**Background**

An integrator builds transfer cells for makers of metal parts. In each cell, crates arrive in one lane and must be lifted and set down in the lane to its left. It needs a floor-standing two-axis cartesian handling gantry with a gripper. It fits each unit to one customer's site and adds its own control cabinet, guard panels and floor anchors.

**Goals**

- Carry 60 kg, crate contents included. Crates are 600 × 400 mm (ISO 3394), 594 to 600 mm long, with the long side across the lanes.
- Lift travel 1800 mm at 1 m/s. Most sites have a flat floor; some have a pit under the right lane.
- Sideways travel 670 mm at 0.5 m/s. This is the distance between the lane centres, and there are no other stops. The left lane lies at least 400 mm above the floor.
- Two crates a minute, 16 hours a day, 250 days a year.
- A crate stays where it is if power or air fails.

**Constraints**

- Everything, moving parts included, stays within 1.6 m width, 1.3 m depth and 3.3 m height.
- Nothing on the floor under the left lane stands higher than 100 mm, because the customer's table reaches over it.
- Mass up to 450 kg, for the site's pallet truck.
- Supplies: 240 V three-phase through the cabinet's servo drive, 24 V DC, and air at 6 bar.
- The stop button makes a category 1 stop (IEC 60204-1).
- The site levels and anchors the unit through hollow M20 screws. Guard panels go on the right side and the back with M6 screws.
- Dry, heated factory hall.
- 20 units a year, at a build cost of at most €16,000 each without the cabinet.

# The design

**What the crate and the lanes ask**

The crate weighs 60 × 9.81 = 589 N. I estimate 62 kg for everything that rises with it. With chains and cables the lift must hold about 1230 N, to be confirmed by weighing. Two crates a minute make 480,000 cycles a year, or up to 3,110 km of lift travel: 3.6 m each in the right lane and 2.54 m in the left, plus 2 × 0.17 m on the taller columns for flat floors.

**A boom over the low side**

A portal with a leg beyond each lane would guide the crate best, but its left leg and tie would stand where the customer's table goes. I choose a cage behind the right lane and a boom that overhangs to the left. Under the left lane lie only an outrigger of 45 mm tube, its stubs and a foot plate, at most 80 mm high.

The price of the overhang is a moment. At the left end, crate, slide and gripper hang 590 mm from the lift's middle: (589 + 245) N × 0.59 m = 492 N m.

**Lifting at 3000 rpm**

A toothed belt moving 150 mm per turn would need 1230 × 0.15 / 2π = 29 N m, so a reducer of about 6:1, and a separate catch in case the belt tears. A 20 mm ball screw with 20 mm lead needs neither. The 1.9 kW servo gives 5.2 N m, which is 5.2 × 2π × 0.9 / 0.02 = 1470 N. The drive caps the thrust at 1700 N. The motor stands in line above the screw, since the height allows it.

At 1 m/s the screw turns at 3000 rpm, and whirl decides its layout. Pinned at both ends, a 17 mm root whirls at about 1.22 × 10⁸ × 17 / L² rpm. One pair of travelling supports leaves spans of at least 900 mm, or 2560 rpm, which is too low. Two pairs and a fixed steady bring the longest span at full speed to about 700 mm, or 4200 rpm. The longest of all, 833 mm, occurs only at the bottom, where the screw turns at 600 rpm.

The supports are acetal. Rubber bumpers soften the blow when the carriage picks them up and sets them down.

**Who carries the moment**

The module's own rail has two blocks 80 mm apart. The 492 N m would load each with 6.2 kN, and the crate's forward lever with another 589 × 0.37 / 0.08 = 2.7 kN, against a rating of 17.8 kN. That gives at most (17.8/8.9)³ × 100 = 800 km, and lowering on the left alone makes up to 690 km a year. So two size 25 rails on 90 mm square columns guide the lift plate. Their four blocks stand 208 mm apart in height and take about 1.2 kN each sideways and 0.45 kN from the crate's forward lever, before the boom's weight, against 26.5 kN.

Two guide systems must not fight. The plate therefore hangs from the module's carriage on a steel leaf, 4 × 16 mm over 200 mm. A depth error of 1 mm costs only 12EI/L³ = 27 N.

Boom, lift plate and slide are aluminium 6061. In steel the boom plate alone would weigh 21 kg more and take 209 of the 240 N in hand. The columns are tube with a 10 mm wall; two solid bars would add some 170 kg and break the mass limit.

**Two lanes, two stops**

A second servo would stop anywhere, but only two positions are wanted, so the cost aim decides for a rodless air cylinder of 32 mm bore. It gives 804 mm² × 0.6 MPa = 483 N, or 5.7 m/s² on 85 kg. At each end an absorber takes ½ × 85 × 0.5² + 483 × 0.012 = 16 J of its 41 J. The cylinder lies in a slot of the boom plate, between two size 20 rails. A driver pin with play in height and depth joins it to the slide.

**Holding a crate by its ends**

Friction alone would drop the crate with the air. The jaws therefore have lips that reach 17 mm under each end, and rubber pads that clamp it. One air cylinder floats between the jaws, and a rocker with two links keeps them centred. It closes with 415 N.

Stopping over 12 mm takes 10.4 m/s², so the crate pushes with 625 N. Because the rocker moves both jaws together, 2 × 415 = 830 N would be needed to open them. But 625 N is an average: the absorber's peak has to be measured, as above 830 / 60 = 13.8 m/s² the jaws would open. A piloted check valve keeps the closing air in.

**Making twenty a year**

- **Frame:** sawn S235 tube and laser-cut plates, welded in a jig and painted. Castings would need patterns for 20 units.
- **Columns:** S355 tube, skimmed on the back, then milled for the rail seat while lying on that face.
- **Module body:** a 6063 extrusion, about 50 m a year, milled only at the rail seat and ends.
- **Plates and blocks:** mostly 6061, milled in two set-ups; gripper beam, rocker and strikers are C45 steel.
- **Jaws, duct and brackets:** laser-cut and bent sheet.
- **Deflectors, strip clamps and cable holders:** nylon powder, without tooling.
- **Bought:** rails, screw, bearings, motor, coupling, cylinders, absorbers, valves, chains and switches.

**Lines and the low zone**

Except for the earth lead, the cabinet's cables and the air tubes enter a duct behind the right column through three M23 sockets and two bulkhead unions. One energy chain of 33 links follows the lift, another of 25 links the slide.

With the slide at the left, the jaws would meet the outrigger. Below 275 mm lip height a zone switch therefore limits the lift to 200 mm/s and locks the slide at the right. Another slows it near the top, and a third stops it when the jaws come within 40 mm of a flat floor.

**Assembly and service**

Weld and paint the frame, bolt on columns and ties, then set the right rail parallel to the left. The module is built on a bench. The foot block goes on only after the upper bearings are pressed on, so that an anvil can back the screw. Hang the module, then add motor, lift plate, boom, arm and gripper, and last the lines. Three nipples on the carriage's right side grease nut and inner blocks.

**Against the brief**

- **Payload 60 kg:** met by calculation; 1230 N of 1470 N.
- **Lift travel 1800 mm:** met at a pit. Missed on a flat floor, where 1630 mm remain; plinths would break the height limit under the left lane. For those sites columns and cage must grow by 170 mm and carry all but the low zone switches that much higher: 2.99 + 0.17 = 3.16 m of 3.3 m.
- **Lift speed 1 m/s:** met only between the slow zones, which lie 1315 mm apart, or 1485 mm on the taller columns, less the ramps. Missed near both ends, where the lift runs at 200 mm/s. To the buyer: may the ends stay slow, if that costs at most 485 / 200 − 485 / 1000 = 1.94 s a stroke in the right lane and 0.32 s in the left, or 2 × (1.94 + 0.32) = 4.5 s of the 30 s per crate?
- **Sideways 670 mm:** met. Open jaws pass a crate in the next lane by only 10 mm.
- **Sideways 0.5 m/s:** to be tested with the throttles set.
- **Left lane from 400 mm:** met; the slide is free down to 275 mm.
- **Crate length 594 to 600 mm:** met; the jaws run from 590 to 670 mm.
- **Two crates a minute:** met; at most 6.5 s of lifting at 1 m/s, 4.5 s for the slow ends, 2.7 s sideways and 1.6 s for the jaws make 15.3 of 30 s, and the rest is ample for the ramps.
- **Duty:** to be tested. The screw's rated life is (11.1/1.23)³ × 10⁶ turns × 20 mm = 14,700 km, or 4.7 years. The bumpers' wear is unknown.
- **Power failure:** at rest the brake holds 3.9 N m with 5.5 N m. Stopping a moving load with it is to be tested.
- **Air failure:** the lips carry the crate and the check valve holds the jaws; leakage to be tested.
- **Crate stays put sideways:** missed. With the traverse valve centred or the air gone, only friction holds the slide. A spring-applied clamp on a boom rail, held open by air through a 24 V valve, must lock the slide when either fails. Its force, which must not make the crate push the jaws open, and its weight have to be worked out.
- **Space:** met; 1.41 of 1.6 m swept width, 1.15 of 1.3 m depth, 2.99 of 3.3 m height over the cable loops, 3.16 m for flat floors.
- **Height under the left lane:** met with 80 mm, as long as levelling lifts the feet by less than 20 mm.
- **Mass:** met, 380 of 450 kg, or some 390 kg for flat floors; the slide's clamp comes on top.
- **Supplies, M20 feet, M6 guard holes:** met; 240 V servo, 24 V valves and sensors, cylinders sized at 6 bar, an M20 thread in each of three foot plates, M6 threads on the right side and the back.
- **Dry, heated hall:** met; the frame is painted, and bare or blackened steel needs only oil or grease there.
- **Category 1 stop:** to be tested with the cabinet's drive.
- **Cost:** not costed; parts and hours have to be added up against the €16,000 before release. The single servo, stock tube and absence of castings serve it.

Weak spots that stay open:

- The gripper takes shallow crates only: 118 mm from lips to carriers, and 65 mm under the cylinder's ear. The buyer must say how tall the crates are; taller ones need longer jaws.
- A crate in the right lane hangs 240 mm outside the line between two feet, so the anchors are essential, and their pull has to be worked out.
- The cross foot bars the front of the right lane up to 65 mm. To the buyer: how high do the crates arrive, and from which side?
- The cage's post stands 140 mm behind the crates in the left lane, so the customer's table must end before it. Boom and arm flange come down there to 188 mm above the jaws' undersides, so nothing on the table may stand higher.
- Long tubes and columns must be deburred by hand.

I have yet to put the taller columns and cage and the slide's clamp into the model that follows. The clamp holds up the release of every unit, the taller columns and cage that of units for flat floors.

design.py (build123d, millimetres) builds the pieces and their assembly, and ends with product, the parts list, where each made piece names the folder of its shop programs. Its other words: bodies: what moves as one, the first standing still; joins: how the copies of a body hold; joints: a tree, each at 0 in the pose drawn; stops: copies that meet at the end of a range; loops: pins that close a linkage; couples: gears, screws, belts and cables; followers: pushed along until they touch; cables: drawn only; order: each copy with the way it comes from, and how far; show: about six seconds of the product at work; stands: false if it is held, hung or bolted down; mounted: what a wall, door or bench holds; bends: pressed aside as the other moves; carries: the load of its use; yearly: how many are made in a year; spec: the ratings, loads, sizes and flows of such a product; drives: what moves each axis; tools: tool points with their payload; unit: two parts of one bought reducer or screw. Part 1 of 5:

FILE: design.py
"""Two-axis handling gantry: servo ball screw lift, pneumatic traverse, pneumatic crate gripper."""

import math

from build123d import *


UP, DOWN, FRONT, BACK, LEFT, RIGHT = (0, 0, 1), (0, 0, -1), (0, -1, 0), (0, 1, 0), (-1, 0, 0), (1, 0, 0)
ABOVE, BELOW = (Align.CENTER, Align.CENTER, Align.MIN), (Align.CENTER, Align.CENTER, Align.MAX)


def pair(half, centre=0):
    return (centre - half, centre + half)


def grid(us, vs):
    return [(u, v) for u in us for v in vs]


def row(first, pitch, count):
    return [first + k * pitch for k in range(count)]


def shifted(pattern, du, dv):
    return [(u + du, v + dv) for u, v in pattern]


# ---- Metric screws: pitch, clearance hole, counterbore, cap head and its key
PITCH = {3: 0.5, 4: 0.7, 5: 0.8, 6: 1, 8: 1.25, 10: 1.5, 20: 2.5}
CLEAR = {3: 3.4, 4: 4.5, 5: 5.5, 6: 6.6, 8: 9, 10: 11}
COUNTERBORE = {4: 8, 5: 10, 6: 11, 8: 15, 10: 18}
SINK = {4: 4.5, 5: 5.5, 6: 7, 8: 9}
CAP_HEAD = {3: 5.5, 4: 7, 5: 8.5, 6: 10, 8: 13, 10: 16}
BUTTON_HEAD = {3: 5.7, 4: 7.6, 5: 9.5, 6: 10.5, 8: 14}
CAP_KEY = {3: 2.5, 4: 3, 5: 4, 6: 5, 8: 6, 10: 8}
FLAT_KEY = {3: 2, 4: 2.5, 5: 3, 6: 4, 8: 5}
CONE = 2.24  # ISO 10642 head over thread diameter
LEAD_IN, PRESS = 0.5, 0.02
CORNER_BREAK = 0.5  # on the corners of plates that a hand meets
DOWEL_FLOAT, DOWEL_PLAY = 0.5, 0.03  # the slot that takes the second dowel of a pair: each way along it, and across it
PORT_D, PORT_PITCH = 9.73, 0.907  # G1/8

LIFT_STROKE, LIFT_HEADROOM, SCREW_LEAD = 1800, 20, 20  # the stroke lies between the limit switches
LIFT_OVERRUN = 14  # from each limit switch until the supports lie against the buffers; from 200 mm/s the loaded lift stops in 8
LIFT_LOW, LIFT_HIGH = LIFT_HEADROOM - LIFT_STROKE - LIFT_OVERRUN, LIFT_HEADROOM + LIFT_OVERRUN
# From 1000 mm/s the loaded lift stops in 35 going up and 190 going down, so three zone switches act ahead of the limit switches
SLOW_UP, SLOW_DOWN, FLOOR_STOP = -60, -1375, -1610  # the jaws would meet the outrigger at -1585 and a flat floor at -1650
TRAVERSE, PAYLOAD = 670, 60
JAW_GAP, JAW_STROKE, CRATE = 590, 80, 597  # a 600 x 400 crate (ISO 3394) is 594 to 600 long; the jaws close further, so that the pads press

# ---- Welded frame
TUBE, TUBE_WALL, TUBE_R, BEAM = 45, 4, 6, 90
CAGE_LEFT, CAGE_RIGHT, CAGE_BACK, CAGE_TOP = -340, 455, 545, 2225
LEFT_POST_Y, RIGHT_POST_Y, TOE_Y, SOCKET_Y = 0, -130, -605, -190  # front faces
FOOT_LEFT, TOE_RIGHT, MID_TOP, STUB, KNEE = -490, 380, 710, 15, 12
FOOT, FOOT_T, FOOT_HOLE, JACK = 200, 20, 50, 20
BASE_TOP, TOP_UNDER = FOOT_T + TUBE, CAGE_TOP - TUBE
LEFT_IN, RIGHT_IN, BACK_IN = CAGE_LEFT + TUBE, CAGE_RIGHT - TUBE, CAGE_BACK - TUBE
LENGTH = {
    "left front post": TOP_UNDER - BASE_TOP, "left rear post": CAGE_TOP - BASE_TOP,
    "right front post": TOP_UNDER - FOOT_T, "right rear post": CAGE_TOP - FOOT_T,
    "rear rail": RIGHT_IN - LEFT_IN, "rear base rail": RIGHT_IN - FOOT_LEFT,
    "right rail": BACK_IN - RIGHT_POST_Y - TUBE, "right top rail": BACK_IN - RIGHT_POST_Y,
    "left mid rail": BACK_IN - LEFT_POST_Y - TUBE, "left top rail": BACK_IN - LEFT_POST_Y,
    "outrigger": BACK_IN - TOE_Y - TUBE,  # one length from the toe to the rear rail, as it carries the front foot's moment
    "cross foot": TOE_RIGHT - LEFT_IN, "toe stub": CAGE_LEFT - FOOT_LEFT,
    "socket": TUBE, "toe socket": TUBE + KNEE, "knee stub": KNEE, "mid stub": STUB, "beam": RIGHT_IN - LEFT_IN,
}
GUARD_SCREW = 6  # tapped holes for the site's guard panels
FRONT_POST_HOLES, REAR_POST_HOLES = row(100, 505, 5), (60, 345, 630, 715, 2185)
SIDE_RAIL_HOLES, REAR_RAIL_HOLES, TOP_RAIL_HOLE = row(32.5, 260, 3), row(32.5, 320, 3), 80
OUTRIGGER_HOLES, TOE_HOLE, BASE_RAIL_HOLES = grid((8,), (85, 110, 260, 280, 340)) + [(0, 815)], 95, (310, 360)  # in their top faces
VENT = 4  # lets welding gas out of a closed tube
PLUG_HEAD, PLUG_DEEP, PLUG_SKIN = 3, 12, 1.6
LUG_W, LUG_H, LUG_T = 80, 145, 12
LUG_HOLES = grid(pair(20), (70, 120))
EARTH_HOLE, EARTH_WASHER = [(68, 125)], 1.6  # M6 earth point on the right column, free of paint
RING_TERMINAL_HOLE = 6.4  # hole in the ring
RING_TERMINAL_B = 12  # ring's outer diameter
RING_TERMINAL_T = 1  # ring thickness
RING_TERMINAL_F = 13  # from the stud's axis to the sleeve
RING_TERMINAL_H = 13.5  # sleeve length
RING_TERMINAL_BARREL = 5.6  # barrel's outer diameter; its bore is BARREL - 2 T
RING_TERMINAL_BARRELL = 6.2  # barrel length
RING_TERMINAL_SLEEVE = 6.7  # sleeve diameter before crimping

# ---- Profile rails: width, height, waist, hole, counterbore and its depth
RAIL_25, RAIL_20, RAIL_PITCH = (23, 22, 16.6, 7, 11, 9), (20, 17.5, 14.6, 6, 9.5, 8.5), 60
# Their blocks: height over the seat, gap under it, width, length, steel length, hole pitches along and across, thread, depth
BLOCK_25, BLOCK_20, BLOCK_20_LONG = (40, 5.5, 48, 84, 58, 35, 35, 6, 8), (30, 4.6, 44, 77.5, 50.5, 36, 32, 5, 6), (30, 4.6, 44, 92.2, 65.2, 50, 32, 5, 6)
BLOCK_PLAY, BLOCK_CAP_HOLES = 0.05, grid(pair(16), (14,))
BLOCK_NIPPLE_DROP = 6.5  # under the block's top, at its outer end

# ---- Columns and ties
COLUMN, COLUMN_WALL, COLUMN_R, COLUMN_X, COLUMN_TOP = 90, 10, 14, 190, 2330
COLUMN_L = COLUMN_TOP - BASE_TOP
SKIM, SEAT_DEEP = 1, 3  # milled off the straightened tube: its back, which lugs and ties bear on, and the rail's seat
SEAT_Y = SKIM + SEAT_DEEP
DATUM_SEAT, FREE_SEAT = (-RAIL_25[0] / 2, RAIL_25[0] / 2 + 3), pair(RAIL_25[0] / 2 + 3)  # the left rail lies against a shoulder, the right is set parallel to it
LIFT_RAIL_FOOT, LIFT_RAIL_L = 6, 2220
LIFT_RAIL_HOLES = row(30, RAIL_PITCH, 37)
TIE_L, TIE_H, TIE_T, TIE_Z = 460, 80, 12, (310, 940, 1570, 2290)
TIE_HOLES, TIE_SINK = grid(pair(COLUMN_X), pair(22)), 8.5
TOP_BEAM_Y = COLUMN + LUG_T

# ---- Ball screw module, 80 x 80; the slot faces -y
MODULE, FOOT_BLOCK_T, BODY_L, AXIS_Y = 80, 20, 2480, 29
BODY_Z = BASE_TOP + FOOT_BLOCK_T
BODY_TOP = BODY_Z + BODY_L
RAIL_SEAT_Y, RAIL_SEAT_STOCK, MOUTH = 71, 0.5, 18  # the seat is milled
CAVITY = [(12, 67), (24.5, 67), (28.5, 63), (28.5, 51), (32, 47), (32, 15), (23, 4), (MOUTH, 4)]  # right half
SLOT_4, SLOT_6, SLOT_8 = (4.5, 1.8, 7.4, 5), (6.2, 3, 11, 9.2), (8.2, 4.5, 16, 12.5)  # T-slots: opening, lip, width, depth
NUT_4, NUT_6, NUT_8 = (4.2, 0.6, 7, 2.6, 12), (5.9, 0.9, 10.6, 5, 17), (7.8, 1.2, 13.5, 6.4, 22)  # their nuts: rib width and height, width, thickness, length
SWITCH_SLOT_Y, SIDE_SLOT_Y, BACK_SLOT_X = 22, 58, 20
MODULE_HOLES = grid(pair(BACK_SLOT_X), pair(25))
SPACER_T, SPACER_HOLES = COLUMN - MODULE, grid((0,), pair(25))
END_HOLES = grid(pair(33.5), pair(33.5, MODULE / 2))
END_DOWELS, END_DOWEL, END_DOWEL_DEEP = grid(pair(36), (38,)), (4, 16), 8  # put the end blocks' bores on the screw's axis
INNER_RAIL_Z, INNER_RAIL_L = 460, 2100
INNER_RAIL_HOLES = row(30, RAIL_PITCH, 35)
STRIP_W, STRIP_T, STRIP_RISE, STRIP_CREST, STRIP_FOOT = 45, 0.2, 8.1, 65, 130
CLAMP_W, CLAMP_H, CLAMP_T, CLAMP_X = 66, 14, 10, 26.5  # leaves the upper buffers 9 to give
NOSE_W, NOSE_Y = 66, -6  # the end blocks stand proud of the body's front
FLOAT_SEAT_DEEP, FLOAT_RECESS = 12, (25, 16)  # the floating bearing has room to follow the warm screw
BEARING_BLOCK_H, BEARING_BLOCK_BORE, BEARING_BLOCK_SINK = 90, 28, 40
FIXED_BEARING, FLOAT_BEARING = (15, 35, 11), (15, 32, 9)  # 7202 and 6002: bore, outside, width
PILOT_H, PILOT_BORE, PILOT_PLAY = 2.5, 29, 0.03
SHIM, NIP = (25, 34.9, 0.5), 0.04  # the shim is chosen at assembly, so that the spigot nips the 7202s' outer rings
HOUSING_H, HOUSING_D, HOUSING_BORE, HOUSING_FLOOR = 50, 70, 50, 5
HOUSING_HOLES = grid(pair(21), pair(24))
KEY_HOLE, KEY_OFFSET, KEY_Z = 7, 14.5, (14.5, 44.5)  # reach the coupling's M6 clamp screws
MOTOR_PLATE, MOTOR_PLATE_T, MOTOR_PLATE_BORE, MOTOR_PLATE_PILOT, MOTOR_PLATE_SINK = 104, 29, 44, 2, 11
HOUSING_Z = BODY_TOP + BEARING_BLOCK_H
MOTOR_Z = HOUSING_Z + HOUSING_H + MOTOR_PLATE_T
FIXED_Z = HOUSING_Z - PILOT_H - SHIM[2] - 2 * FIXED_BEARING[2]
SCREW_D, SCREW_Z, JOURNAL_L, DRIVE_END, TAIL_L = 20, BODY_Z - 1, 30, (12, 17), 13
LOCK_NUT_D, LOCK_NUT_H = 25, 8
CLIP_GROOVE, CLIP_T = 14.3, 1
NUT_D, NUT_L, NUT_FLANGE, NUT_FLANGE_T, NUT_FLATS, NUT_CIRCLE = 39, 47, 62, 10, 46, 50  # 20 x 20 flanged ball nut
NUT_HOLES = [(round(NUT_CIRCLE / 2 * math.cos(math.radians(a)), 2), round(NUT_CIRCLE / 2 * math.sin(math.radians(a)), 2)) for a in (30, 150, 210, 330)]
HUB_D, HUB_L, SPIDER_L = 40, 17, 16  # jaw coupling size 19
HUB_Z = FIXED_Z + JOURNAL_L + 1

# ---- Servo motor: flange 100, spigot 95, four holes on a 115 circle, shaft 19 x 40 (IEC 60072)
MOTOR, MOTOR_L, MOTOR_FLANGE_T, MOTOR_SPIGOT, MOTOR_SPIGOT_H, MOTOR_CIRCLE, MOTOR_SHAFT = 100, 196, 12, 95, 3.5, 115, (19, 40)
MOTOR_HOLES = grid(*[pair(round(MOTOR_CIRCLE / 2 / math.sqrt(2), 2))] * 2)
MOTOR_ROOM, MOTOR_BORE, MOTOR_JOURNAL, MOTOR_BEARING = 84, 52, 20, (20, 47, 14)
STATOR_Z, STATOR_L, BRAKE_Z, BRAKE_L, MOTOR_BEARING_Z, ENCODER_Z = 32, 70, 124, 24, (2, 152), 170
CONNECTOR_X, CONNECTOR_Y, CONNECTOR_Z, CONNECTOR_D, PLUG_Z, MOTOR_PLUG_L = 16, -74, 165, 26, 182, 34

# ---- Module carriage; heights count from the middle of its table
CARRIAGE_Z, TABLE_W, TABLE_L, TABLE_Y, BRIDGE_Y, BRIDGE_L, CHANNEL_W, NECK_W = 2345, 82, 290, (-14, -1), -8, 120, 48, 34
NUT_HOUSING_Z, NUT_HOUSING_W, NUT_HOUSING_FACE, NUT_HOUSING_STEP = (-80, 125), 54, 5, (44, 11)
NUT_BOSS_Y, NUT_BOSS_L, SCREW_WAY, CHANNEL_FLOOR, NUT_HOUSING_BACK = 52, 42, 22, 17.5, RAIL_SEAT_Y - BLOCK_20[0]
INNER_BLOCK_Z, INNER_BLOCK_SINK = (4, 84), 6
INNER_BLOCK_HOLES = [p for z in INNER_BLOCK_Z for p in grid(pair(BLOCK_20[6] / 2), pair(BLOCK_20[5] / 2, z))]
TABLE_HOLES = grid(pair(8), (-29, 44))
# Three nipples in the table's right side feed the nut and, through their top ports, the two inner blocks
BLOCK_PORT = (32, 14)  # along and across the block
NUT_GREASE, BLOCK_GREASE = (10, -50), grid(BLOCK_PORT[1:], (INNER_BLOCK_Z[0] + BLOCK_PORT[0], INNER_BLOCK_Z[1] - BLOCK_PORT[0]))
GREASE_Y, GREASE_WAY, GREASE_FEED, NIPPLE_THREAD = -5.5, 3.3, 2.5, 5.5
NIPPLE_HOLES = [(GREASE_Y, z) for _, z in (NUT_GREASE, *BLOCK_GREASE)]
LID_T, LID_X, LID_SINK = 10, 32, 6.5
LID_HOLES, DRIVER_LID_HOLES = grid(pair(LID_X), (20,)), grid(pair(LID_X), row(-128, 32, 3))
DEFLECTOR_T, DEFLECTOR_TIP, DEFLECTOR_CREST, DEFLECTOR_HOLES = 12, 55, -9, grid(pair(10), (64,))
# The lift hangs on a leaf, which passes thrust only: its waist bends where the module's rail and the columns' rails disagree
DRIVER_T, DRIVER_TOP, DRIVER_WAIST, DRIVER_WAIST_Z, DRIVER_R = 4, -35, 16, (-175, -375), 20
DRIVER_FOOT, DRIVER_FOOT_Z, DRIVER_HOLES = (70, 60), -432, grid(pair(22), pair(15))
FLAG_Z, FLAG_T, FLAG_Y, FLAG_REACH, FLAG_HOLES = (-120, 52), 1.5, (-14, 2), 16, grid((-8,), (-112, -15))
ZONE_FLAG_Z, ZONE_FLAG_HOLES = (-465, -60), grid((-8,), (-112, -80))  # on the table's right side
LIMIT_Z = (CARRIAGE_Z + FLAG_Z[0] + LIFT_LOW + LIFT_OVERRUN, CARRIAGE_Z + FLAG_Z[1] + LIFT_HEADROOM)  # set along the slot
ZONE_Z = (CARRIAGE_Z + ZONE_FLAG_Z[0] + FLOOR_STOP, CARRIAGE_Z + ZONE_FLAG_Z[0] + SLOW_DOWN, CARRIAGE_Z + ZONE_FLAG_Z[1] + SLOW_UP)
LIMIT_OUT, LIMIT_Y, LIMIT_L = 10, 3.5, 45
HOLDER, HOLDER_SCREW_Z, HOLDER_SINK = (18, 16, 30), -13, 6.5

# ---- Travelling screw supports, steady and buffers
SUPPORT_T, SUPPORT_BORE, SUPPORT_R, SUPPORT_RELIEF = 20, 20.4, 4.5, 0.5
SUPPORT_OUTLINE = [(22.6, 4.5), (31.5, 15.2), (31.5, 44), (24, 52.5), (24, 66.5), (11.5, 66.5), (11.5, 51)]  # right half, 0.5 clear of the extrusion
# Each support stands on two rubber bumpers, as it is picked up and set down at full speed; at an end stop they sink into their seats
BUMPER_D, BUMPER_H, BUMPER_PROUD, BUMPER_SEAT = 10, 10, 3, 12.5  # the seat leaves the rubber room to bulge
INNER_LOW, OUTER_LOW = LIFT_HIGH - 1200, LIFT_HIGH - 600
INNER_UPPER_Z, OUTER_UPPER_Z = row(CARRIAGE_Z + NUT_HOUSING_Z[1] + BUMPER_PROUD, SUPPORT_T + BUMPER_PROUD, 2)
INNER_LOWER_Z = CARRIAGE_Z + NUT_HOUSING_Z[0] - NUT_FLANGE_T + LIFT_LOW - INNER_LOW - SUPPORT_T
OUTER_LOWER_Z = INNER_LOWER_Z + INNER_LOW - OUTER_LOW - BUMPER_PROUD - SUPPORT_T
LINK_X, LINK_Y, LINK_W, LINK_T, SUPPORT_HOLES = 24, 59, 9, 2, pair(5, SUPPORT_T / 2)
BUFFER_D, BUFFER_H, BUFFER_STUD, BUFFER_HOLES = 15, 15, 10, grid(pair(21.5), (0,))
BUFFER_BLOCK_W, BUFFER_BLOCK_Y, BUFFER_BLOCK_H, BUFFER_BLOCK_SCREWS = 63.6, (16, 46), 30, (7.5, 22.5)  # takes the lower buffers' blow into the body
BUFFER_BLOCK_Z = OUTER_LOWER_Z + OUTER_LOW - BUMPER_PROUD - BUFFER_H - BUFFER_BLOCK_H
STEADY_Z, STEADY_SCREW_Y = BUFFER_BLOCK_Z - SUPPORT_T, 38
SIDE_SCREWS = grid((STEADY_SCREW_Y,), [STEADY_Z + SUPPORT_T / 2, *(BUFFER_BLOCK_Z + z for z in BUFFER_BLOCK_SCREWS)])

# ---- Lift plate and boom; heights count from the boom's middle
BOOM_X, BOOM_Z, BOOM_L, BOOM_H, BOOM_T = -255, 2028, 1130, 300, 15
LIFT_Y, LIFT_W, LIFT_T, LIFT_SINK = SEAT_Y - BLOCK_25[0], 436, 23, 10
LID_Y = TABLE_Y[0] - LID_T
DRIVER_SPACER_T, DRIVER_SPACER_Z = LID_Y - DRIVER_T - LIFT_Y, CARRIAGE_Z + DRIVER_FOOT_Z - BOOM_Z
LIFT_BLOCKS = grid(pair(COLUMN_X), pair(104))
LIFT_BLOCK_HOLES = [p for x, z in LIFT_BLOCKS for p in grid(pair(BLOCK_25[6] / 2, x), pair(BLOCK_25[5] / 2, z))]
BOOM_RAIL_Z, BOOM_RAIL_L = 102, 1020
BOOM_RAIL_HOLES = row(45, RAIL_PITCH, 17)
BOOM_BOLTS, BOOM_BOLT_SINK = grid(pair(90), pair(BOOM_RAIL_Z)) + [(-65, 65), (65, -65)], 7
BOOM_DOWELS, DOWEL_D = [(-150, -BOOM_RAIL_Z), (150, BOOM_RAIL_Z)], 8
LIFT_WINDOW = (50, 64)  # the switch leads pass here
CYLINDER_L, BOOM_SLOT_H, WINDOW_R = 1010, 62, 5
SHELF_W, SHELF_T = 57, 12
SHELF_HOLES = grid(row(-500, 200, 6), (-BOOM_T / 2,))
END_BLOCK_W, END_BLOCK_T, END_BLOCK_Z, END_BLOCK_HOLES = 30, 40, (-78, 68), grid((0,), (-63, 29))
END_BLOCK_X = (CYLINDER_L + END_BLOCK_W) / 2
BORE, BARREL, BARREL_Y, CYLINDER_CAP, BARREL_SLIT = 32, (42, 44), -22, 28, 5  # rodless cylinder; its axis lies BARREL_Y from the boom's back
CAP_HOLES, CAP_TIES = grid((0,), pair(15)), grid((15.5,), pair(16)) + grid((-16,), pair(12.5))
PORT_X, PORT_Z, GROOVE_Y = 6, 8, -13  # a driver reaches the throttles between column and chain, and the end switches from below
CAP_PORTS = grid((PORT_X,), pair(PORT_Z))
PISTON_L = CYLINDER_L - 2 * CYLINDER_CAP - TRAVERSE
PISTON_SEALS, PISTON_MAGNET = pair(PISTON_L / 2 - 8), 20 - PISTON_L / 2
YOKE, YOKE_PIN, YOKE_FLOAT, SEAL_W = (36, 20, 19), 10, 1.5, 6
SHOCK_D, SHOCK_L, SHOCK_STROKE, SHOCK_Y, SHOCK_Z, SHOCK_CAP, SHOCK_NUT = 20, 90, 12, -15, 50, (16, 6), (24, 6)
VALVE, VALVE_COIL, VALVE_HOLES, VALVE_FITTING = (30, 64, 18), 28, grid((0,), pair(26)), 10
BOX, BOX_SOCKETS, BOX_TRUNK, BOX_HOLES = (62, 22, 18), row(-25, 11, 4), 22, grid(pair(18), (-6,))
M8_PLUG_L, M12_PLUG_L = 22, 36
BOOM_VALVE_X, BOOM_BOX_X = 135, 100
ELBOW_H, ELBOW_REACH, ELBOW_D = 30, 17, 13
PILOT_PORT_Z, PILOT_REACH, TEE_L = 14, 16, 22
GROOVE, REED_L, REED_SCREW_X = (5.2, 1.5, 6.6, 5), 25, -8  # the T-slot of the cylinder switches

# ---- Slide, arm and part sensor
SLIDE_X, SLIDE_W, SLIDE_H, SLIDE_T = BOOM_X + TRAVERSE / 2, 220, 296, 20
BOOM_Y = LIFT_Y - LIFT_T
SLIDE_Y = BOOM_Y - BOOM_T - BLOCK_20[0]
SLIDE_BLOCKS = grid(pair(65), pair(BOOM_RAIL_Z))
SLIDE_BLOCK_HOLES = [p for x, z in SLIDE_BLOCKS for p in grid(pair(BLOCK_20[5] / 2, x), pair(BLOCK_20[6] / 2, z))]
SLIDE_WINDOW, SLIDE_WINDOW_X, YOKE_WINDOW = (20, 68), 58, (46, 26)
YOKE_RELIEF_H, YOKE_RELIEF_DEEP = 34, 2  # in the slide's back, so that the yoke's plate floats in depth
PIN_PLATE_W, PIN_PLATE_Z, PIN_PLATE_T, PIN_PLATE_HOLES = 84, (-42, 56), 8, grid(pair(34), (-28, 8, 44))
STRIKER, STRIKER_HOLES = (40, 26, 24), grid(pair(10), (0,))
STRIKER_X = (SLIDE_W - STRIKER[0]) / 2
SLIDE_BOX = (-78, -125)
TOWER_X, TOWER_FOOT, TOWER_T, TOWER_REACH, TOWER_HOLES = (5, 80), 102, 3, 62, grid((17, 68), (135,))
SADDLE, SADDLE_FOOT, SADDLE_WAY, SADDLE_HOLES = (44, 10, 10), 5, (20, 6.8), grid(pair(16), (0,))
TOWER_SADDLE, SLIDE_SADDLE = (55, 172), (82, -45)
ARM, ARM_L, ARM_Z, ARM_SLOTS, ARM_CORE, ARM_CAP_T = 90, 227, -145, pair(22.5), 30, 4
ARM_HOLES = grid(ARM_SLOTS, ARM_SLOTS)
FLANGE_T, FLANGE_TOP, FLANGE_HOLES = 15, 100, grid(pair(30), (62, 87))
FLANGE_DOWELS = grid((0,), (87, 20))  # the arm covers the second one's slot
ARM_Y = SLIDE_Y - SLIDE_T - FLANGE_T
ARM_VALVE_Y = -85
BRACKET_T, BRACKET_R, BRACKET_W, BRACKET_FOOT, BRACKET_H, BRACKET_REACH, BRACKET_TIP, BRACKET_NECK = 5, 7, 86, 70, 94, 182, 36, 30
BRACKET_HOLES, POST_Y = grid(ARM_SLOTS, (45,)), -162
POST, POST_L = 30, 164
SLEEVE_D, SLEEVE_L, SLEEVE_BORE, SLEEVE_ROOF, SLEEVE_THREAD, SLEEVE_OUTLET, SLEEVE_EDGE = 42, 73, 28.5, 8, 22, (8, 52), 1
SONAR_D, SONAR_L = 30, 34  # M30 x 1.5 ultrasonic sensor

# ---- Gripper; x counts from its middle, z from the underside of its beam
GRIP_Y, GRIP_L, GRIP_W, GRIP_T, ADAPTER_L, ADAPTER_T = -340, 620, 70, 15, 290, 10
GRIP_Z = BOOM_Z + ARM_Z - ARM / 2 - ADAPTER_T - GRIP_T
ADAPTER_ARM_HOLES, ADAPTER_HOLES = grid(ARM_SLOTS, (-12, 22)), grid(pair(120), pair(22))
ADAPTER_DOWELS, ADAPTER_DOWEL = grid((0,), (-12, 22)), (6, 20)
GRIP_RAIL_X, GRIP_RAIL_L, GRIP_BLOCK_X = 90, 180, 166
GUARD_PINS, GUARD_PIN_L = grid((84, 280), (0,)), 40  # stand past the rail's top at both its ends, and so catch the block
GRIP_RAIL_HOLES = row(30, RAIL_PITCH, 3)
GRIP_BLOCK_HOLES = grid(pair(BLOCK_20_LONG[5] / 2, GRIP_BLOCK_X), pair(BLOCK_20_LONG[6] / 2))
JAW_L, PAD_T, PAD_Z, PAD_L, JAW_T, JAW_Z, JAW_LIP, BAR_T, BAR_H = 230, 10, (-130, -80), 224, 3, (-163, -45), 30, 12, 50
JAW_X = JAW_GAP / 2 + PAD_T
BAR_X = JAW_X + JAW_T
CARRIER_T, CARRIER_W, CARRIER_IN, CARRIER_FLARE, CARRIER_R = 12, 80, 66, (205, 285), 20
CARRIER_Z = -BLOCK_20_LONG[0] - CARRIER_T
BAR_HOLES, JAW_HOLES = grid((BAR_X + BAR_T / 2,), (-100, -35, 35, 100)), grid((-70, 0, 70), (-67,))
JACK_E, JACK_L, JACK_CAP, JACK_TG, JACK_COLLAR, JACK_ROD, JACK_WH, JACK_THREAD = 47, 94 + JAW_STROKE, 28, 32.5, (30, 18, 4), 12, 26, 22  # ISO 15552, bore 32
JACK_X, JACK_Z, ROD_NUT = -83, -68, (16, 5)
JACK_HOLES, JACK_PORTS = grid(pair(JACK_TG / 2), pair(JACK_TG / 2)), grid((JACK_CAP / 2, JACK_L - JACK_CAP / 2), (0,))
EAR_T, EAR_DROP, EAR_HOLE_Y = 12, 27, 30
EAR_X = (-JACK_X + EAR_T / 2, JACK_X + JACK_L + JACK_WH + ROD_NUT[1] + EAR_T / 2)
ROCKER_R, ROCKER_W, ROCKER_T, ROCKER_Z = 40, 24, 19, -20.1
PIVOT, PIVOT_Z, PIVOT_WASHER = (12, 35), -21.2, (6.4, 18, 1.6)  # pressed through the beam; it takes the crate's inertia at the traverse's stops
ROCKER_ANGLE = math.degrees(math.asin(JAW_STROKE / 4 / ROCKER_R))
CRANK = (-JAW_STROKE / 4, -ROCKER_R * math.cos(math.radians(ROCKER_ANGLE)))
ROD_L, ROD_W, ROD_T, ROD_Z, ROD_ANGLE = 125, 18, 8, -29, 2
CARRIER_PIN = (CRANK[0] + ROD_L * math.cos(math.radians(ROD_ANGLE)), CRANK[1] + ROD_L * math.sin(math.radians(ROD_ANGLE)))
BUSH, PIVOT_BUSH, BUSH_FLANGE_T, SHOULDER_L = (8, 10, 9.5, 15), (12, 14, 9, 20), 1, 10  # bore, outside, length and flange
BUSH_PLAY = 0.05  # once pressed into its H7 seat, a plastic bush's bore is E10 and runs on an m6 pin

# ---- Energy chains, duct and connector
CHAIN_PITCH, CHAIN_W, CHAIN_H, CHAIN_SIDE, CHAIN_BAR, CHAIN_BAR_W, CHAIN_R = 46, 54, 35, 8, 3.5, 22, 55
CHAIN_EYE, CHAIN_STUD, CHAIN_PLAY, CHAIN_SLACK = 28, 14, 0.2, 2  # the slack is in degrees
CHAIN_TURN = math.degrees(2 * math.asin(CHAIN_PITCH / 2 / CHAIN_R))
CHAIN_END, CHAIN_NECK, CHAIN_HOLE, CHAIN_HOLES = 55, (26, 9), 38, pair(12)
LIFT_CHAIN_X, LIFT_CHAIN_R, LIFT_CHAIN_LINKS, ANCHOR_Z, CHAIN_SPACER_Z, CHAIN_SPACER = 285, 75, 33, 1345, 2150, (50, 20, 50)
MOVING_RUN_Y, FIXED_RUN_Y = row(BOOM_Y + CHAIN_SPACER[1] + CHAIN_H / 2, 2 * LIFT_CHAIN_R, 2)
ANCHOR_T, ANCHOR_H, ANCHOR_Y, ANCHOR_HOLES = 5, 50, (10, FIXED_RUN_Y - CHAIN_H / 2), grid((28, 62), (0,))
ANCHOR_REACH = LIFT_CHAIN_X + CHAIN_W / 2 - COLUMN_X - COLUMN / 2
ANCHOR_CHAIN_HOLES = grid([ANCHOR_REACH - CHAIN_W / 2 + x for x in CHAIN_HOLES], (0,))
BOOM_CHAIN_Y, BOOM_CHAIN_LINKS, BOOM_CHAIN_STILL, SHELF_END_X, TOWER_END_X = -88, 25, 11, 175, 105
LOWER_RUN_Z, UPPER_RUN_Z = row(BOOM_Z + BOOM_H / 2 + SHELF_T + CHAIN_H / 2, 2 * CHAIN_R, 2)
SHELF_CHAIN_HOLES = grid((SHELF_END_X - BOOM_X,), [BOOM_CHAIN_Y - BOOM_Y + y for y in CHAIN_HOLES])
TOWER_TOP = UPPER_RUN_Z - CHAIN_H / 2 - BOOM_Z
TOWER_CHAIN_HOLES = grid((TOWER_END_X - SLIDE_X,), [BOOM_CHAIN_Y - SLIDE_Y + SLIDE_T + y for y in CHAIN_HOLES])
DUCT_X, DUCT_Y, DUCT_Z, DUCT_W, DUCT_D, DUCT_L, DUCT_T, DUCT_LID_L, DUCT_LID_D = 180, COLUMN + TIE_T, 170, 100, 57, 1890, 1.5, 2005, 22
DUCT_R, DUCT_WINDOW_R, DUCT_HOLES = 2, 10, pair(30)
DUCT_WINDOW, DUCT_GROMMET = (23, 1265, 24, 100), (23, 380, 20, 12)  # y, z and sizes; the second lets three switch leads in
MOTOR_LINES, MOTOR_LINE_Y = ((164, 12), (178, 8)), 126  # x and diameter of the power and the encoder cable in the duct
CORD_GRIP_X, CORD_GRIP_Z, CORD_GRIP, CORD_GRIP_FOOT, CORD_GRIP_HOLES = 170.5, (540, 1980), (29, 31, 12), (4, 44), grid((0,), pair(15))
DUCT_LID_HOLES, PILOT_HOLE = grid((DUCT_D - 13,), (100, 950, 1800)), 2.7
SOCKET_PLATE_T, SOCKET_PLATE_W, SOCKET_PLATE_Z, SOCKET_PLATE_D = 2, 92, (-15, 35), 55
TAPPING = (3.5, 9.5)
SOCKETS, SOCKET_FLANGE, SOCKET_BODY, SOCKET_NECK, SOCKET_TAIL = grid(row(-31, 31, 3), (19,)), (26, 4), 20, 10, 12  # M23: power, encoder, control
SOCKET_HOLES = grid(pair(9.9), pair(9.9))
UNIONS, UNION_D, UNION_L, UNION_NUT = grid(pair(16), (44,)), 14, 34, (17, 4)  # M14 x 1, for the two air tubes
TRUNKING, TRUNKING_WALL, TRUNKING_L = (30, 40), 1.5, (670, 265)
TRUNKING_OUTLET, TRUNKING_OUTLETS = (40, 16), ((80, 535, 645), (60, 215))


# ======== Features ========
def facing(point, way, along=None):
    """The place at point whose z axis points along way."""
    return Plane(origin=point, x_dir=along, z_dir=way).location


def spots(way, level, pattern):
    """Places on the face that looks along way and lies at level; pattern gives the two other coordinates."""
    k = [abs(v) for v in way].index(1)
    return [facing((*p[:k], level, *p[k:]), way) for p in pattern]


def block(xs, ys, zs, mode=Mode.ADD):
    with Locations((sum(xs) / 2, sum(ys) / 2, sum(zs) / 2)):
        Box(abs(xs[1] - xs[0]), abs(ys[1] - ys[0]), abs(zs[1] - zs[0]), mode=mode)


def boss(way, level, pattern, d, height):
    with Locations(*spots(way, level, pattern)):
        Cylinder(d / 2, height, align=ABOVE)


def drilled(way, level, pattern, d, depth):
    with Locations(*spots(way, level, pattern)):
        Cylinder(d / 2, depth, align=BELOW, mode=Mode.SUBTRACT)


def tapped(way, level, pattern, size, depth, blind=False):
    drilled(way, level, pattern, size, depth)
    if blind:
        drilled(way, level, pattern, size - PITCH[size], depth + 3 * PITCH[size])


def counterbored(way, level, pattern, size, depth, sink=None):
    drilled(way, level, pattern, CLEAR[size], depth)
    drilled(way, level, pattern, COUNTERBORE[size], sink or SINK[size])


def coned(way, level, pattern, wide, narrow):
    with Locations(*spots(way, level, pattern)):
        Cone(narrow / 2, wide / 2, (wide - narrow) / 2, align=BELOW, mode=Mode.SUBTRACT)


def countersunk(way, level, pattern, size, depth):
    drilled(way, level, pattern, CLEAR[size], depth)
    coned(way, level, pattern, CONE * size, CLEAR[size])


def seat(way, level, pattern, d, depth):
    """A reamed or bored fit with its lead-in."""
    drilled(way, level, pattern, d, depth)
    coned(way, level, pattern, d + 2 * LEAD_IN, d)


def dowel_seats(way, level, pattern, d, depth):
    """The slip side of two dowels: a round seat places the piece, and a slot that points at that seat clocks it."""
    near, far = (place.position for place in spots(way, level, pattern))
    seat(way, level, pattern[:1], d, depth)
    for width, deep, taper in ((d + DOWEL_PLAY, depth, 0), (d + 2 * LEAD_IN, LEAD_IN, 45)):
        with BuildSketch(Plane(origin=far, x_dir=far - near, z_dir=-Vector(way))) as slot:
            SlotCenterToCenter(2 * DOWEL_FLOAT, width)
        extrude(slot.sketch, amount=deep, taper=taper, mode=Mode.SUBTRACT)


def side_holes(level, pattern, feature, *sizes):
    """The same holes in the left and the right face."""
    for way in (LEFT, RIGHT):
        feature(way, way[0] * level, pattern, *sizes)


def pilot(way, level, d, height):
    """A centring spigot with its lead-in."""
    boss(way, level, [(0, 0)], d - PILOT_PLAY, height - LEAD_IN)
    with Locations(spots(way, level, [(0, 0)])[0] * Pos(0, 0, height - LEAD_IN)):
        Cone((d - PILOT_PLAY) / 2, (d - PILOT_PLAY) / 2 - LEAD_IN, LEAD_IN, align=ABOVE)


def window(way, level, pattern, size, radius, depth):
    """Rounded openings; size counts along the same two coordinates as pattern."""
    for place in spots(way, level, pattern):
        with BuildSketch(Plane(origin=place.position, x_dir=BACK if way[0] else RIGHT, z_dir=way)) as opening:
            RectangleRounded(*size, radius)
        extrude(opening.sketch, amount=depth, dir=-Vector(way), mode=Mode.SUBTRACT)


def prism(plane, corners, length, mode=Mode.ADD):
    with BuildSketch(plane) as outline:
        with BuildLine():
            Polyline(*corners, close=True)
        make_face()
    extrude(outline.sketch, amount=length, dir=plane.z_dir, mode=mode)


def mirrored(half):
    return half + [(-u, v) for u, v in reversed(half)]


def t_slot(mouth, along, slot):
    """The corners of a T-slot in an outline that runs anticlockwise, there in the direction along."""
    opening, lip, width, depth = slot
    half = [(opening / 2, 0), (opening / 2, lip), (width / 2, lip), (width / 2, depth)]
    steps = [(-u, v) for u, v in half] + half[::-1]
    return [(mouth[0] + u * along[0] - v * along[1], mouth[1] + u * along[1] + v * along[0]) for u, v in steps]


def slotted_square(side, slots, slot, corner):
    edge = [(corner - side / 2, -side / 2), *(p for u in slots for p in t_slot((u, -side / 2), (1, 0), slot)), (side / 2 - corner, -side / 2)]
    return edge + [(-v, u) for u, v in edge] + [(-u, -v) for u, v in edge] + [(v, -u) for u, v in edge]


def bent(plane, corners, thickness, radius, length):
    """A bent strip whose middle line runs through corners, drawn on plane and run along its normal."""
    with BuildSketch(plane) as section:
        with BuildLine():
            FilletPolyline(*corners, radius=radius + thickness / 2)
            offset(amount=thickness / 2, kind=Kind.INTERSECTION)
        make_face()
        for tip, inner in ((corners[0], corners[1]), (corners[-1], corners[-2])):
            way = (Vector(tip) - Vector(inner)).normalized()
            with Locations(Vector(tip) + way * thickness):
                Rectangle(2 * thickness, 2 * thickness, mode=Mode.SUBTRACT)
    extrude(section.sketch, amount=length, dir=plane.z_dir)


def tube(way, length, size=(TUBE, TUBE), wall=TUBE_WALL, radius=TUBE_R):
    """Hollow section from the origin along way."""
    with BuildSketch(Plane(origin=(0, 0, 0), x_dir=BACK if way[0] else RIGHT, z_dir=way)) as section:
        RectangleRounded(*size, radius)
        RectangleRounded(size[0] - 2 * wall, size[1] - 2 * wall, radius - wall, mode=Mode.SUBTRACT)
    extrude(section.sketch, amount=length)


def turned(*steps, bore=0, start=0):
    """Coaxial cylinders (diameter, length) one on another along z."""
    z = start
    for d, length in steps:
        boss(UP, z, [(0, 0)], d, length)
        z += length
    if bore:
        drilled(UP, z, [(0, 0)], bore, z - start)


def hexagon(level, across, height, mode=Mode.ADD):
    with BuildSketch(Plane.XY.offset(level)) as flats:
        RegularPolygon(across / 2, 6, major_radius=False)
    extrude(flats.sketch, amount=height, mode=mode)


# ======== Welded frame ========
def make_member(name, way, vented=False):
    with BuildPart() as member:
        tube(way, LENGTH[name], (BEAM if name == "beam" else TUBE, TUBE))
        if vented:
            drilled(DOWN, -TUBE / 2, [(LENGTH[name] / 2, 0) if way == RIGHT else (0, LENGTH[name] / 2)], VENT, TUBE_WALL)
    return member.part


def make_left_front_post():
    with BuildPart() as post:
        tube(UP, LENGTH["left front post"])
        drilled(BACK, TUBE / 2, [(0, 2 * TUBE)], VENT, TUBE_WALL)
    return post.part


def make_left_rear_post():
    with BuildPart() as post:
        tube(UP, LENGTH["left rear post"])
        tapped(BACK, TUBE / 2, [(0, z - TUBE) for z in REAR_POST_HOLES[1:-1]], GUARD_SCREW, TUBE_WALL)
    return post.part


def make_right_front_post():
    with BuildPart() as post:
        tube(UP, LENGTH["right front post"])
        tapped(LEFT, -TUBE / 2, grid((0,), FRONT_POST_HOLES), GUARD_SCREW, TUBE_WALL)
    return post.part


def make_right_rear_post():
    with BuildPart() as post:
        tube(UP, LENGTH["right rear post"])
        tapped(RIGHT, TUBE / 2, grid((0,), REAR_POST_HOLES), GUARD_SCREW, TUBE_WALL)
        tapped(BACK, TUBE / 2, grid((0,), REAR_POST_HOLES[:-1]), GUARD_SCREW, TUBE_WALL)
    return post.part


def make_right_rail():
    with BuildPart() as rail:
        tube(BACK, LENGTH["right rail"])
        tapped(RIGHT, TUBE / 2, grid(SIDE_RAIL_HOLES, (0,)), GUARD_SCREW, TUBE_WALL)
        tapped(UP, TUBE / 2, grid((0,), BASE_RAIL_HOLES), GUARD_SCREW, TUBE_WALL)  # the mid rail lies with these below
    return rail.part


def make_right_top_rail():
    with BuildPart() as rail:
        tube(BACK, LENGTH["right top rail"])
        tapped(RIGHT, TUBE / 2, [(TOP_RAIL_HOLE, 0)], GUARD_SCREW, TUBE_WALL)
    return rail.part


def make_rear_rail():
    with BuildPart() as rail:
        tube(RIGHT, LENGTH["rear rail"])
        tapped(BACK, TUBE / 2, grid(REAR_RAIL_HOLES, (0,)), GUARD_SCREW, TUBE_WALL)
    return rail.part


def make_rear_base_rail():
    return make_member("rear base rail", RIGHT)


def make_left_mid_rail():
    return make_member("left mid rail", BACK, vented=True)


def make_left_top_rail():
    return make_member("left top rail", BACK)


def make_outrigger():
    with BuildPart() as outrigger:
        tube(BACK, LENGTH["outrigger"])
        tapped(UP, TUBE / 2, OUTRIGGER_HOLES, GUARD_SCREW, TUBE_WALL)
    return outrigger.part


def make_cross_foot():
    return make_member("cross foot", RIGHT)


def make_toe_stub():
    with BuildPart() as stub:
        tube(RIGHT, LENGTH["toe stub"])
        tapped(UP, TUBE / 2, [(TOE_HOLE, 0)], GUARD_SCREW, TUBE_WALL)
    return stub.part


def make_socket():
    return make_member("socket", UP)


def make_toe_socket():
    return make_member("toe socket", UP)


def make_knee_stub():
    return make_member("knee stub", UP)


def make_mid_stub():
    return make_member("mid stub", LEFT)


def make_beam():
    return make_member("beam", RIGHT, vented=True)


def make_foot_plate():
    with BuildPart() as plate:
        block((0, FOOT), (0, FOOT), (0, FOOT_T))
        fillet(plate.edges().filter_by(Axis.Z), 3)
        tapped(UP, FOOT_T, [(FOOT_HOLE, FOOT - FOOT_HOLE)], JACK, FOOT_T)  # for the site's hollow M20 levelling screw, with its anchor through it
    return plate.part


def make_column_lug():
    with BuildPart() as lug:
        block(pair(LUG_W / 2), (0, LUG_T), (0, LUG_H))
        fillet(lug.edges().filter_by(Axis.Y), 3)
        drilled(BACK, LUG_T, LUG_HOLES, CLEAR[10], LUG_T)
    return lug.part


def make_tube_plug():
    inside = TUBE - 2 * TUBE_WALL + 2 * PRESS
    with BuildPart() as plug:
        with BuildSketch():
            RectangleRounded(TUBE - 2, TUBE - 2, TUBE_R - 1)
        extrude(amount=PLUG_HEAD)
        chamfer(plug.faces().sort_by(Axis.Z)[-1].edges(), 1)
        tube(DOWN, PLUG_DEEP, (inside, inside), PLUG_SKIN, TUBE_R - TUBE_WALL)
    return plug.part


# ======== Columns, ties and rails ========
def column_blank(seat_x):
    front, back = -COLUMN / 2, COLUMN / 2 - SKIM
    lugs = shifted(LUG_HOLES, 0, FOOT_T - BASE_TOP) + [(x, CAGE_TOP - z - BASE_TOP) for x, z in LUG_HOLES]
    tube(UP, COLUMN_L, (COLUMN, COLUMN), COLUMN_WALL, COLUMN_R)
    block(pair(COLUMN / 2), (back, COLUMN / 2), (0, COLUMN_L), Mode.SUBTRACT)
    block(seat_x, (front, front + SEAT_DEEP), (0, COLUMN_L), Mode.SUBTRACT)
    tapped(FRONT, front, [(0, LIFT_RAIL_FOOT + z) for z in LIFT_RAIL_HOLES], 6, COLUMN_WALL)
    tapped(BACK, back, lugs, 10, COLUMN_WALL)
    tapped(BACK, back, [(0, tie + z - BASE_TOP) for tie in TIE_Z for _, z in TIE_HOLES[:2]], 8, COLUMN_WALL)


def make_left_column():
    with BuildPart() as column:
        column_blank(DATUM_SEAT)
    return column.part


def make_right_column():
    with BuildPart() as column:
        column_blank(FREE_SEAT)
        tapped(RIGHT, COLUMN / 2, shifted(shifted(ANCHOR_HOLES, 0, ANCHOR_Z) + EARTH_HOLE, -COLUMN / 2 - SKIM, -BASE_TOP), 6, COLUMN_WALL)
    return column.part


def make_tie():
    with BuildPart() as tie:
        block(pair(TIE_L / 2), (0, TIE_T), pair(TIE_H / 2))
        counterbored(BACK, TIE_T, TIE_HOLES, 8, TIE_T, TIE_SINK)  # their play lets the right column be set parallel to the left
        drilled(BACK, TIE_T, MODULE_HOLES, CLEAR[6], TIE_T)
        tapped(BACK, TIE_T, [(DUCT_X + x, 0) for x in DUCT_HOLES] + SPACER_HOLES, 5, TIE_T)
    return tie.part


def make_module_spacer():
    with BuildPart() as spacer:
        block(pair(MODULE / 2), (0, SPACER_T), pair(TIE_H / 2))
        drilled(BACK, SPACER_T, MODULE_HOLES, CLEAR[6], SPACER_T)
        countersunk(FRONT, 0, SPACER_HOLES, 5, SPACER_T)
    return spacer.part


def rail_section(rail, play):
    w, h, n = rail[0] / 2 + play, rail[1], rail[2] / 2 + play
    return mirrored([(w, -play), (w, 0.45 * h + play), (n, 0.58 * h + play), (n, 0.68 * h - play), (w, 0.8 * h - play), (w, 0.95 * h + play), (w - 0.05 * h, h + play)])


def make_rail(rail, length, holes):
    """Along x from 0, seat on z = 0."""
    with BuildPart() as bar:
        prism(Plane.YZ, rail_section(rail, 0), length)
        drilled(UP, rail[1], grid(holes, (0,)), rail[3], rail[1])
        drilled(UP, rail[1], grid(holes, (0,)), rail[4], rail[5])
    return bar.part


def nipple(place):
    """The head of a DIN 71412 A grease nipple."""
    with BuildSketch(Plane(place)) as flats:
        RegularPolygon(3.5, 6, major_radius=False)
    extrude(flats.sketch, amount=3)
    with BuildSketch(Plane(place * Rot(90, 0, 0))) as head:
        Polygon((0, 3), (3, 3), (2.45, 4.4), (2.45, 5.8), (3.25, 6.8), (3.25, 7.9), (1.6, 10.5), (0, 10.5), align=None)
    revolve(head.sketch, axis=place.z_axis)


def make_guide_block(rail, size, caps=True, top_ports=False):
    high, gap, wide, long, steel, along, across, thread, deep = size
    with BuildPart() as runner:
        block(pair(steel / 2), pair(wide / 2), (gap, high))
        chamfer(runner.edges().filter_by(Axis.X).group_by(Axis.Z)[-1], 0.6)
        if caps:
            block(pair(long / 2), pair(wide / 2 - 0.6), (gap, high - 1.2))
        else:
            side_holes(steel / 2, BLOCK_CAP_HOLES, tapped, 3, 9)
        if top_ports:
            ports = grid(pair(BLOCK_PORT[0]), (-BLOCK_PORT[1],))
            boss(UP, high - 1.2, ports, 6, 1.2)  # sealing collars; the housing shuts the port that it doesn't feed
            drilled(UP, high, ports, GREASE_FEED, 8)
        elif caps:
            nipple(facing((long / 2, 0, high - BLOCK_NIPPLE_DROP), RIGHT))
        prism(Plane.YZ.offset(-long), rail_section(rail, BLOCK_PLAY), 2 * long, Mode.SUBTRACT)
        tapped(UP, high, grid(pair(along / 2), pair(across / 2)), thread, deep)
    return runner.part


def make_block_cap():
    """The plastic ball return at each end of a jaw's block."""
    high, gap, wide, long, steel = BLOCK_20_LONG[:5]
    with BuildPart() as cap:
        block((steel / 2, long / 2), pair(wide / 2 - 0.6), (gap, high - 1.2))
        prism(Plane.YZ, rail_section(RAIL_20, BLOCK_PLAY), long, Mode.SUBTRACT)
        drilled(RIGHT, long / 2, BLOCK_CAP_HOLES, CLEAR[3], long)
    return cap.part


# ======== Ball screw module ========
def body_outline(seat_y=RAIL_SEAT_Y):
    h = MODULE / 2
    right = [(CAVITY[0][0], seat_y), *CAVITY, (MOUTH, 0), (h - 1, 0), (h, 1), *t_slot((h, SWITCH_SLOT_Y), (0, 1), SLOT_4), *t_slot((h, SIDE_SLOT_Y), (0, 1), SLOT_6),
             (h, MODULE - 1), (h - 1, MODULE), *t_slot((BACK_SLOT_X, MODULE), (-1, 0), SLOT_6)]
    return mirrored(right)


def make_module_body():
    with BuildPart() as body:
        prism(Plane.XY, body_outline(), BODY_L)
        tapped(DOWN, 0, END_HOLES, 5, 13, blind=True)
        tapped(UP, BODY_L, END_HOLES, 5, 13, blind=True)
        tapped(FRONT, RAIL_SEAT_Y, [(0, INNER_RAIL_Z - BODY_Z + z) for z in INNER_RAIL_HOLES], 5, MODULE - RAIL_SEAT_Y)
        tapped(FRONT, 0, grid(pair(CLAMP_X), (CLAMP_H / 2, BODY_L - CLAMP_H / 2)), 4, 12)
        side_holes(MODULE / 2, shifted(SIDE_SCREWS, 0, -BODY_Z), countersunk, 6, 10)
        for way, level in ((DOWN, 0), (UP, BODY_L)):
            seat(way, level, END_DOWELS, END_DOWEL[0] - PRESS, END_DOWEL_DEEP + 2)
    return body.part


def end_block_outline():
    """About the screw's axis."""
    return shifted(mirrored([(NOSE_W / 2, NOSE_Y), (MODULE / 2, 1), (MODULE / 2, MODULE - 1), (MODULE / 2 - 1, MODULE)]), 0, -AXIS_Y)

def make_foot_block():
    with BuildPart() as foot:
        prism(Plane.XY, end_block_outline(), FOOT_BLOCK_T)
        seat(UP, FOOT_BLOCK_T, [(0, 0)], FLOAT_BEARING[1], FLOAT_SEAT_DEEP)
        drilled(UP, FOOT_BLOCK_T, [(0, 0)], *FLOAT_RECESS)
        counterbored(DOWN, 0, shifted(END_HOLES, 0, -AXIS_Y), 5, FOOT_BLOCK_T)
        dowel_seats(UP, FOOT_BLOCK_T, shifted(END_DOWELS, 0, -AXIS_Y), END_DOWEL[0], END_DOWEL_DEEP + 2)
    return foot.part


def make_bearing_block():
    top = BEARING_BLOCK_H
    with BuildPart() as head:
        prism(Plane.XY, end_block_outline(), top)
        drilled(UP, top, [(0, 0)], BEARING_BLOCK_BORE, top)
        seat(UP, top, [(0, 0)], FIXED_BEARING[1], HOUSING_Z - FIXED_Z)
        counterbored(UP, top, shifted(END_HOLES, 0, -AXIS_Y), 5, top, BEARING_BLOCK_SINK)
        tapped(UP, top, HOUSING_HOLES, 6, 14, blind=True)
        tapped(DOWN, 0, BUFFER_HOLES, 4, BUFFER_STUD + 2, blind=True)
        dowel_seats(DOWN, 0, shifted(END_DOWELS, 0, -AXIS_Y), END_DOWEL[0], END_DOWEL_DEEP + 2)
    return head.part


def make_coupling_housing():
    with BuildPart() as housing:
        block(pair(NOSE_W / 2), pair(HOUSING_D / 2), (0, HOUSING_H))
        chamfer(housing.edges().filter_by(Axis.Z), 2)
        pilot(DOWN, 0, FIXED_BEARING[1], PILOT_H + NIP)  # also clamps the bearings' outer rings, through the shim
        seat(UP, HOUSING_H, [(0, 0)], HOUSING_BORE, HOUSING_H - HOUSING_FLOOR)
        drilled(UP, HOUSING_H, [(0, 0)], PILOT_BORE, HOUSING_H + PILOT_H + NIP)
        drilled(UP, HOUSING_H, HOUSING_HOLES, CLEAR[6], HOUSING_H)
        drilled(RIGHT, NOSE_W / 2, grid((KEY_OFFSET,), KEY_Z), KEY_HOLE, NOSE_W / 2)
    return housing.part


def make_motor_plate():
    top = MOTOR_PLATE_T
    with BuildPart() as plate:
        block(pair(MOTOR_PLATE / 2), pair(MOTOR_PLATE / 2), (0, top))
        chamfer(plate.edges().filter_by(Axis.Z), 2)
        pilot(DOWN, 0, HOUSING_BORE, MOTOR_PLATE_PILOT)
        seat(UP, top, [(0, 0)], MOTOR_SPIGOT, MOTOR_SPIGOT_H + LEAD_IN)
        drilled(UP, top, [(0, 0)], MOTOR_PLATE_BORE, top + MOTOR_PLATE_PILOT)
        counterbored(UP, top, HOUSING_HOLES, 6, top, MOTOR_PLATE_SINK)
        tapped(UP, top, MOTOR_HOLES, 8, top)
    return plate.part


def make_ball_screw():
    """The lower shoulder lies on z = 0."""
    journal, width = FLOAT_BEARING[0], FLOAT_BEARING[2]
    with BuildPart() as screw:
        turned((journal, TAIL_L - width - CLIP_T - 0.1), (CLIP_GROOVE, CLIP_T + 0.1), (journal, width),
               (SCREW_D, FIXED_Z - SCREW_Z), (FIXED_BEARING[0], JOURNAL_L), DRIVE_END, start=-TAIL_L)
        ends = screw.edges().filter_by(GeomType.CIRCLE).sort_by(Axis.Z)
        chamfer([ends[0], ends[-1]], LEAD_IN)
    return screw.part


def make_ball_nut():
    """The flange's seat lies on z = 0."""
    with BuildPart() as nut:
        turned((NUT_FLANGE, NUT_FLANGE_T), (NUT_D - 0.02, NUT_L - NUT_FLANGE_T), bore=SCREW_D + 0.2, start=-NUT_FLANGE_T)
        block(pair(NUT_FLANGE), pair(NUT_FLATS / 2), pair(NUT_L), Mode.INTERSECT)
        chamfer(nut.faces().sort_by(Axis.Z)[-1].outer_wire().edges(), 0.8)
        drilled(UP, 0, NUT_HOLES, CLEAR[5], NUT_FLANGE_T)
        with Locations(Rot(0, 0, math.degrees(math.asin(2 * NUT_GREASE[0] / NUT_D)))):
            drilled(FRONT, -NUT_D / 2, [(0, NUT_GREASE[1] - NUT_HOUSING_Z[0])], 4, NUT_D / 2)  # grease port
    return nut.part


def make_inner_ring(bearing):
    with BuildPart() as ring:
        turned((bearing[0] + 0.32 * (bearing[1] - bearing[0]), bearing[2]), bore=bearing[0])
    return ring.part


def make_outer_ring(bearing):
    """With its balls and cage."""
    bore, outside, width = bearing
    race = bore + 0.32 * (outside - bore)
    with BuildPart() as ring:
        turned((outside, width), bore=race + 0.1)
        chamfer(ring.edges().filter_by(GeomType.CIRCLE).group_by(SortBy.RADIUS)[-1], 0.3)
        for way, level in ((DOWN, 0), (UP, width)):
            drilled(way, level, [(0, 0)], bore + outside - race, 0.5)
    return ring.part


def make_lock_nut():
    with BuildPart() as nut:
        turned((LOCK_NUT_D - 4, 1), (LOCK_NUT_D, LOCK_NUT_H - 1), bore=FIXED_BEARING[0])
        with PolarLocations(LOCK_NUT_D / 2, 4):
            Box(4, 4, 2 * LOCK_NUT_H, mode=Mode.SUBTRACT)
    return nut.part


def make_circlip():
    with BuildPart() as clip:
        turned((CLIP_GROOVE + 4.4, CLIP_T), bore=CLIP_GROOVE)
        block((0, CLIP_GROOVE), pair(1), (0, CLIP_T), Mode.SUBTRACT)
    return clip.part


def sector(first, last, inner, outer):
    return [(r * math.cos(math.radians(a)), r * math.sin(math.radians(a))) for r, a in ((inner, first), (outer, first), (outer, (first + last) / 2), (outer, last), (inner, last))]
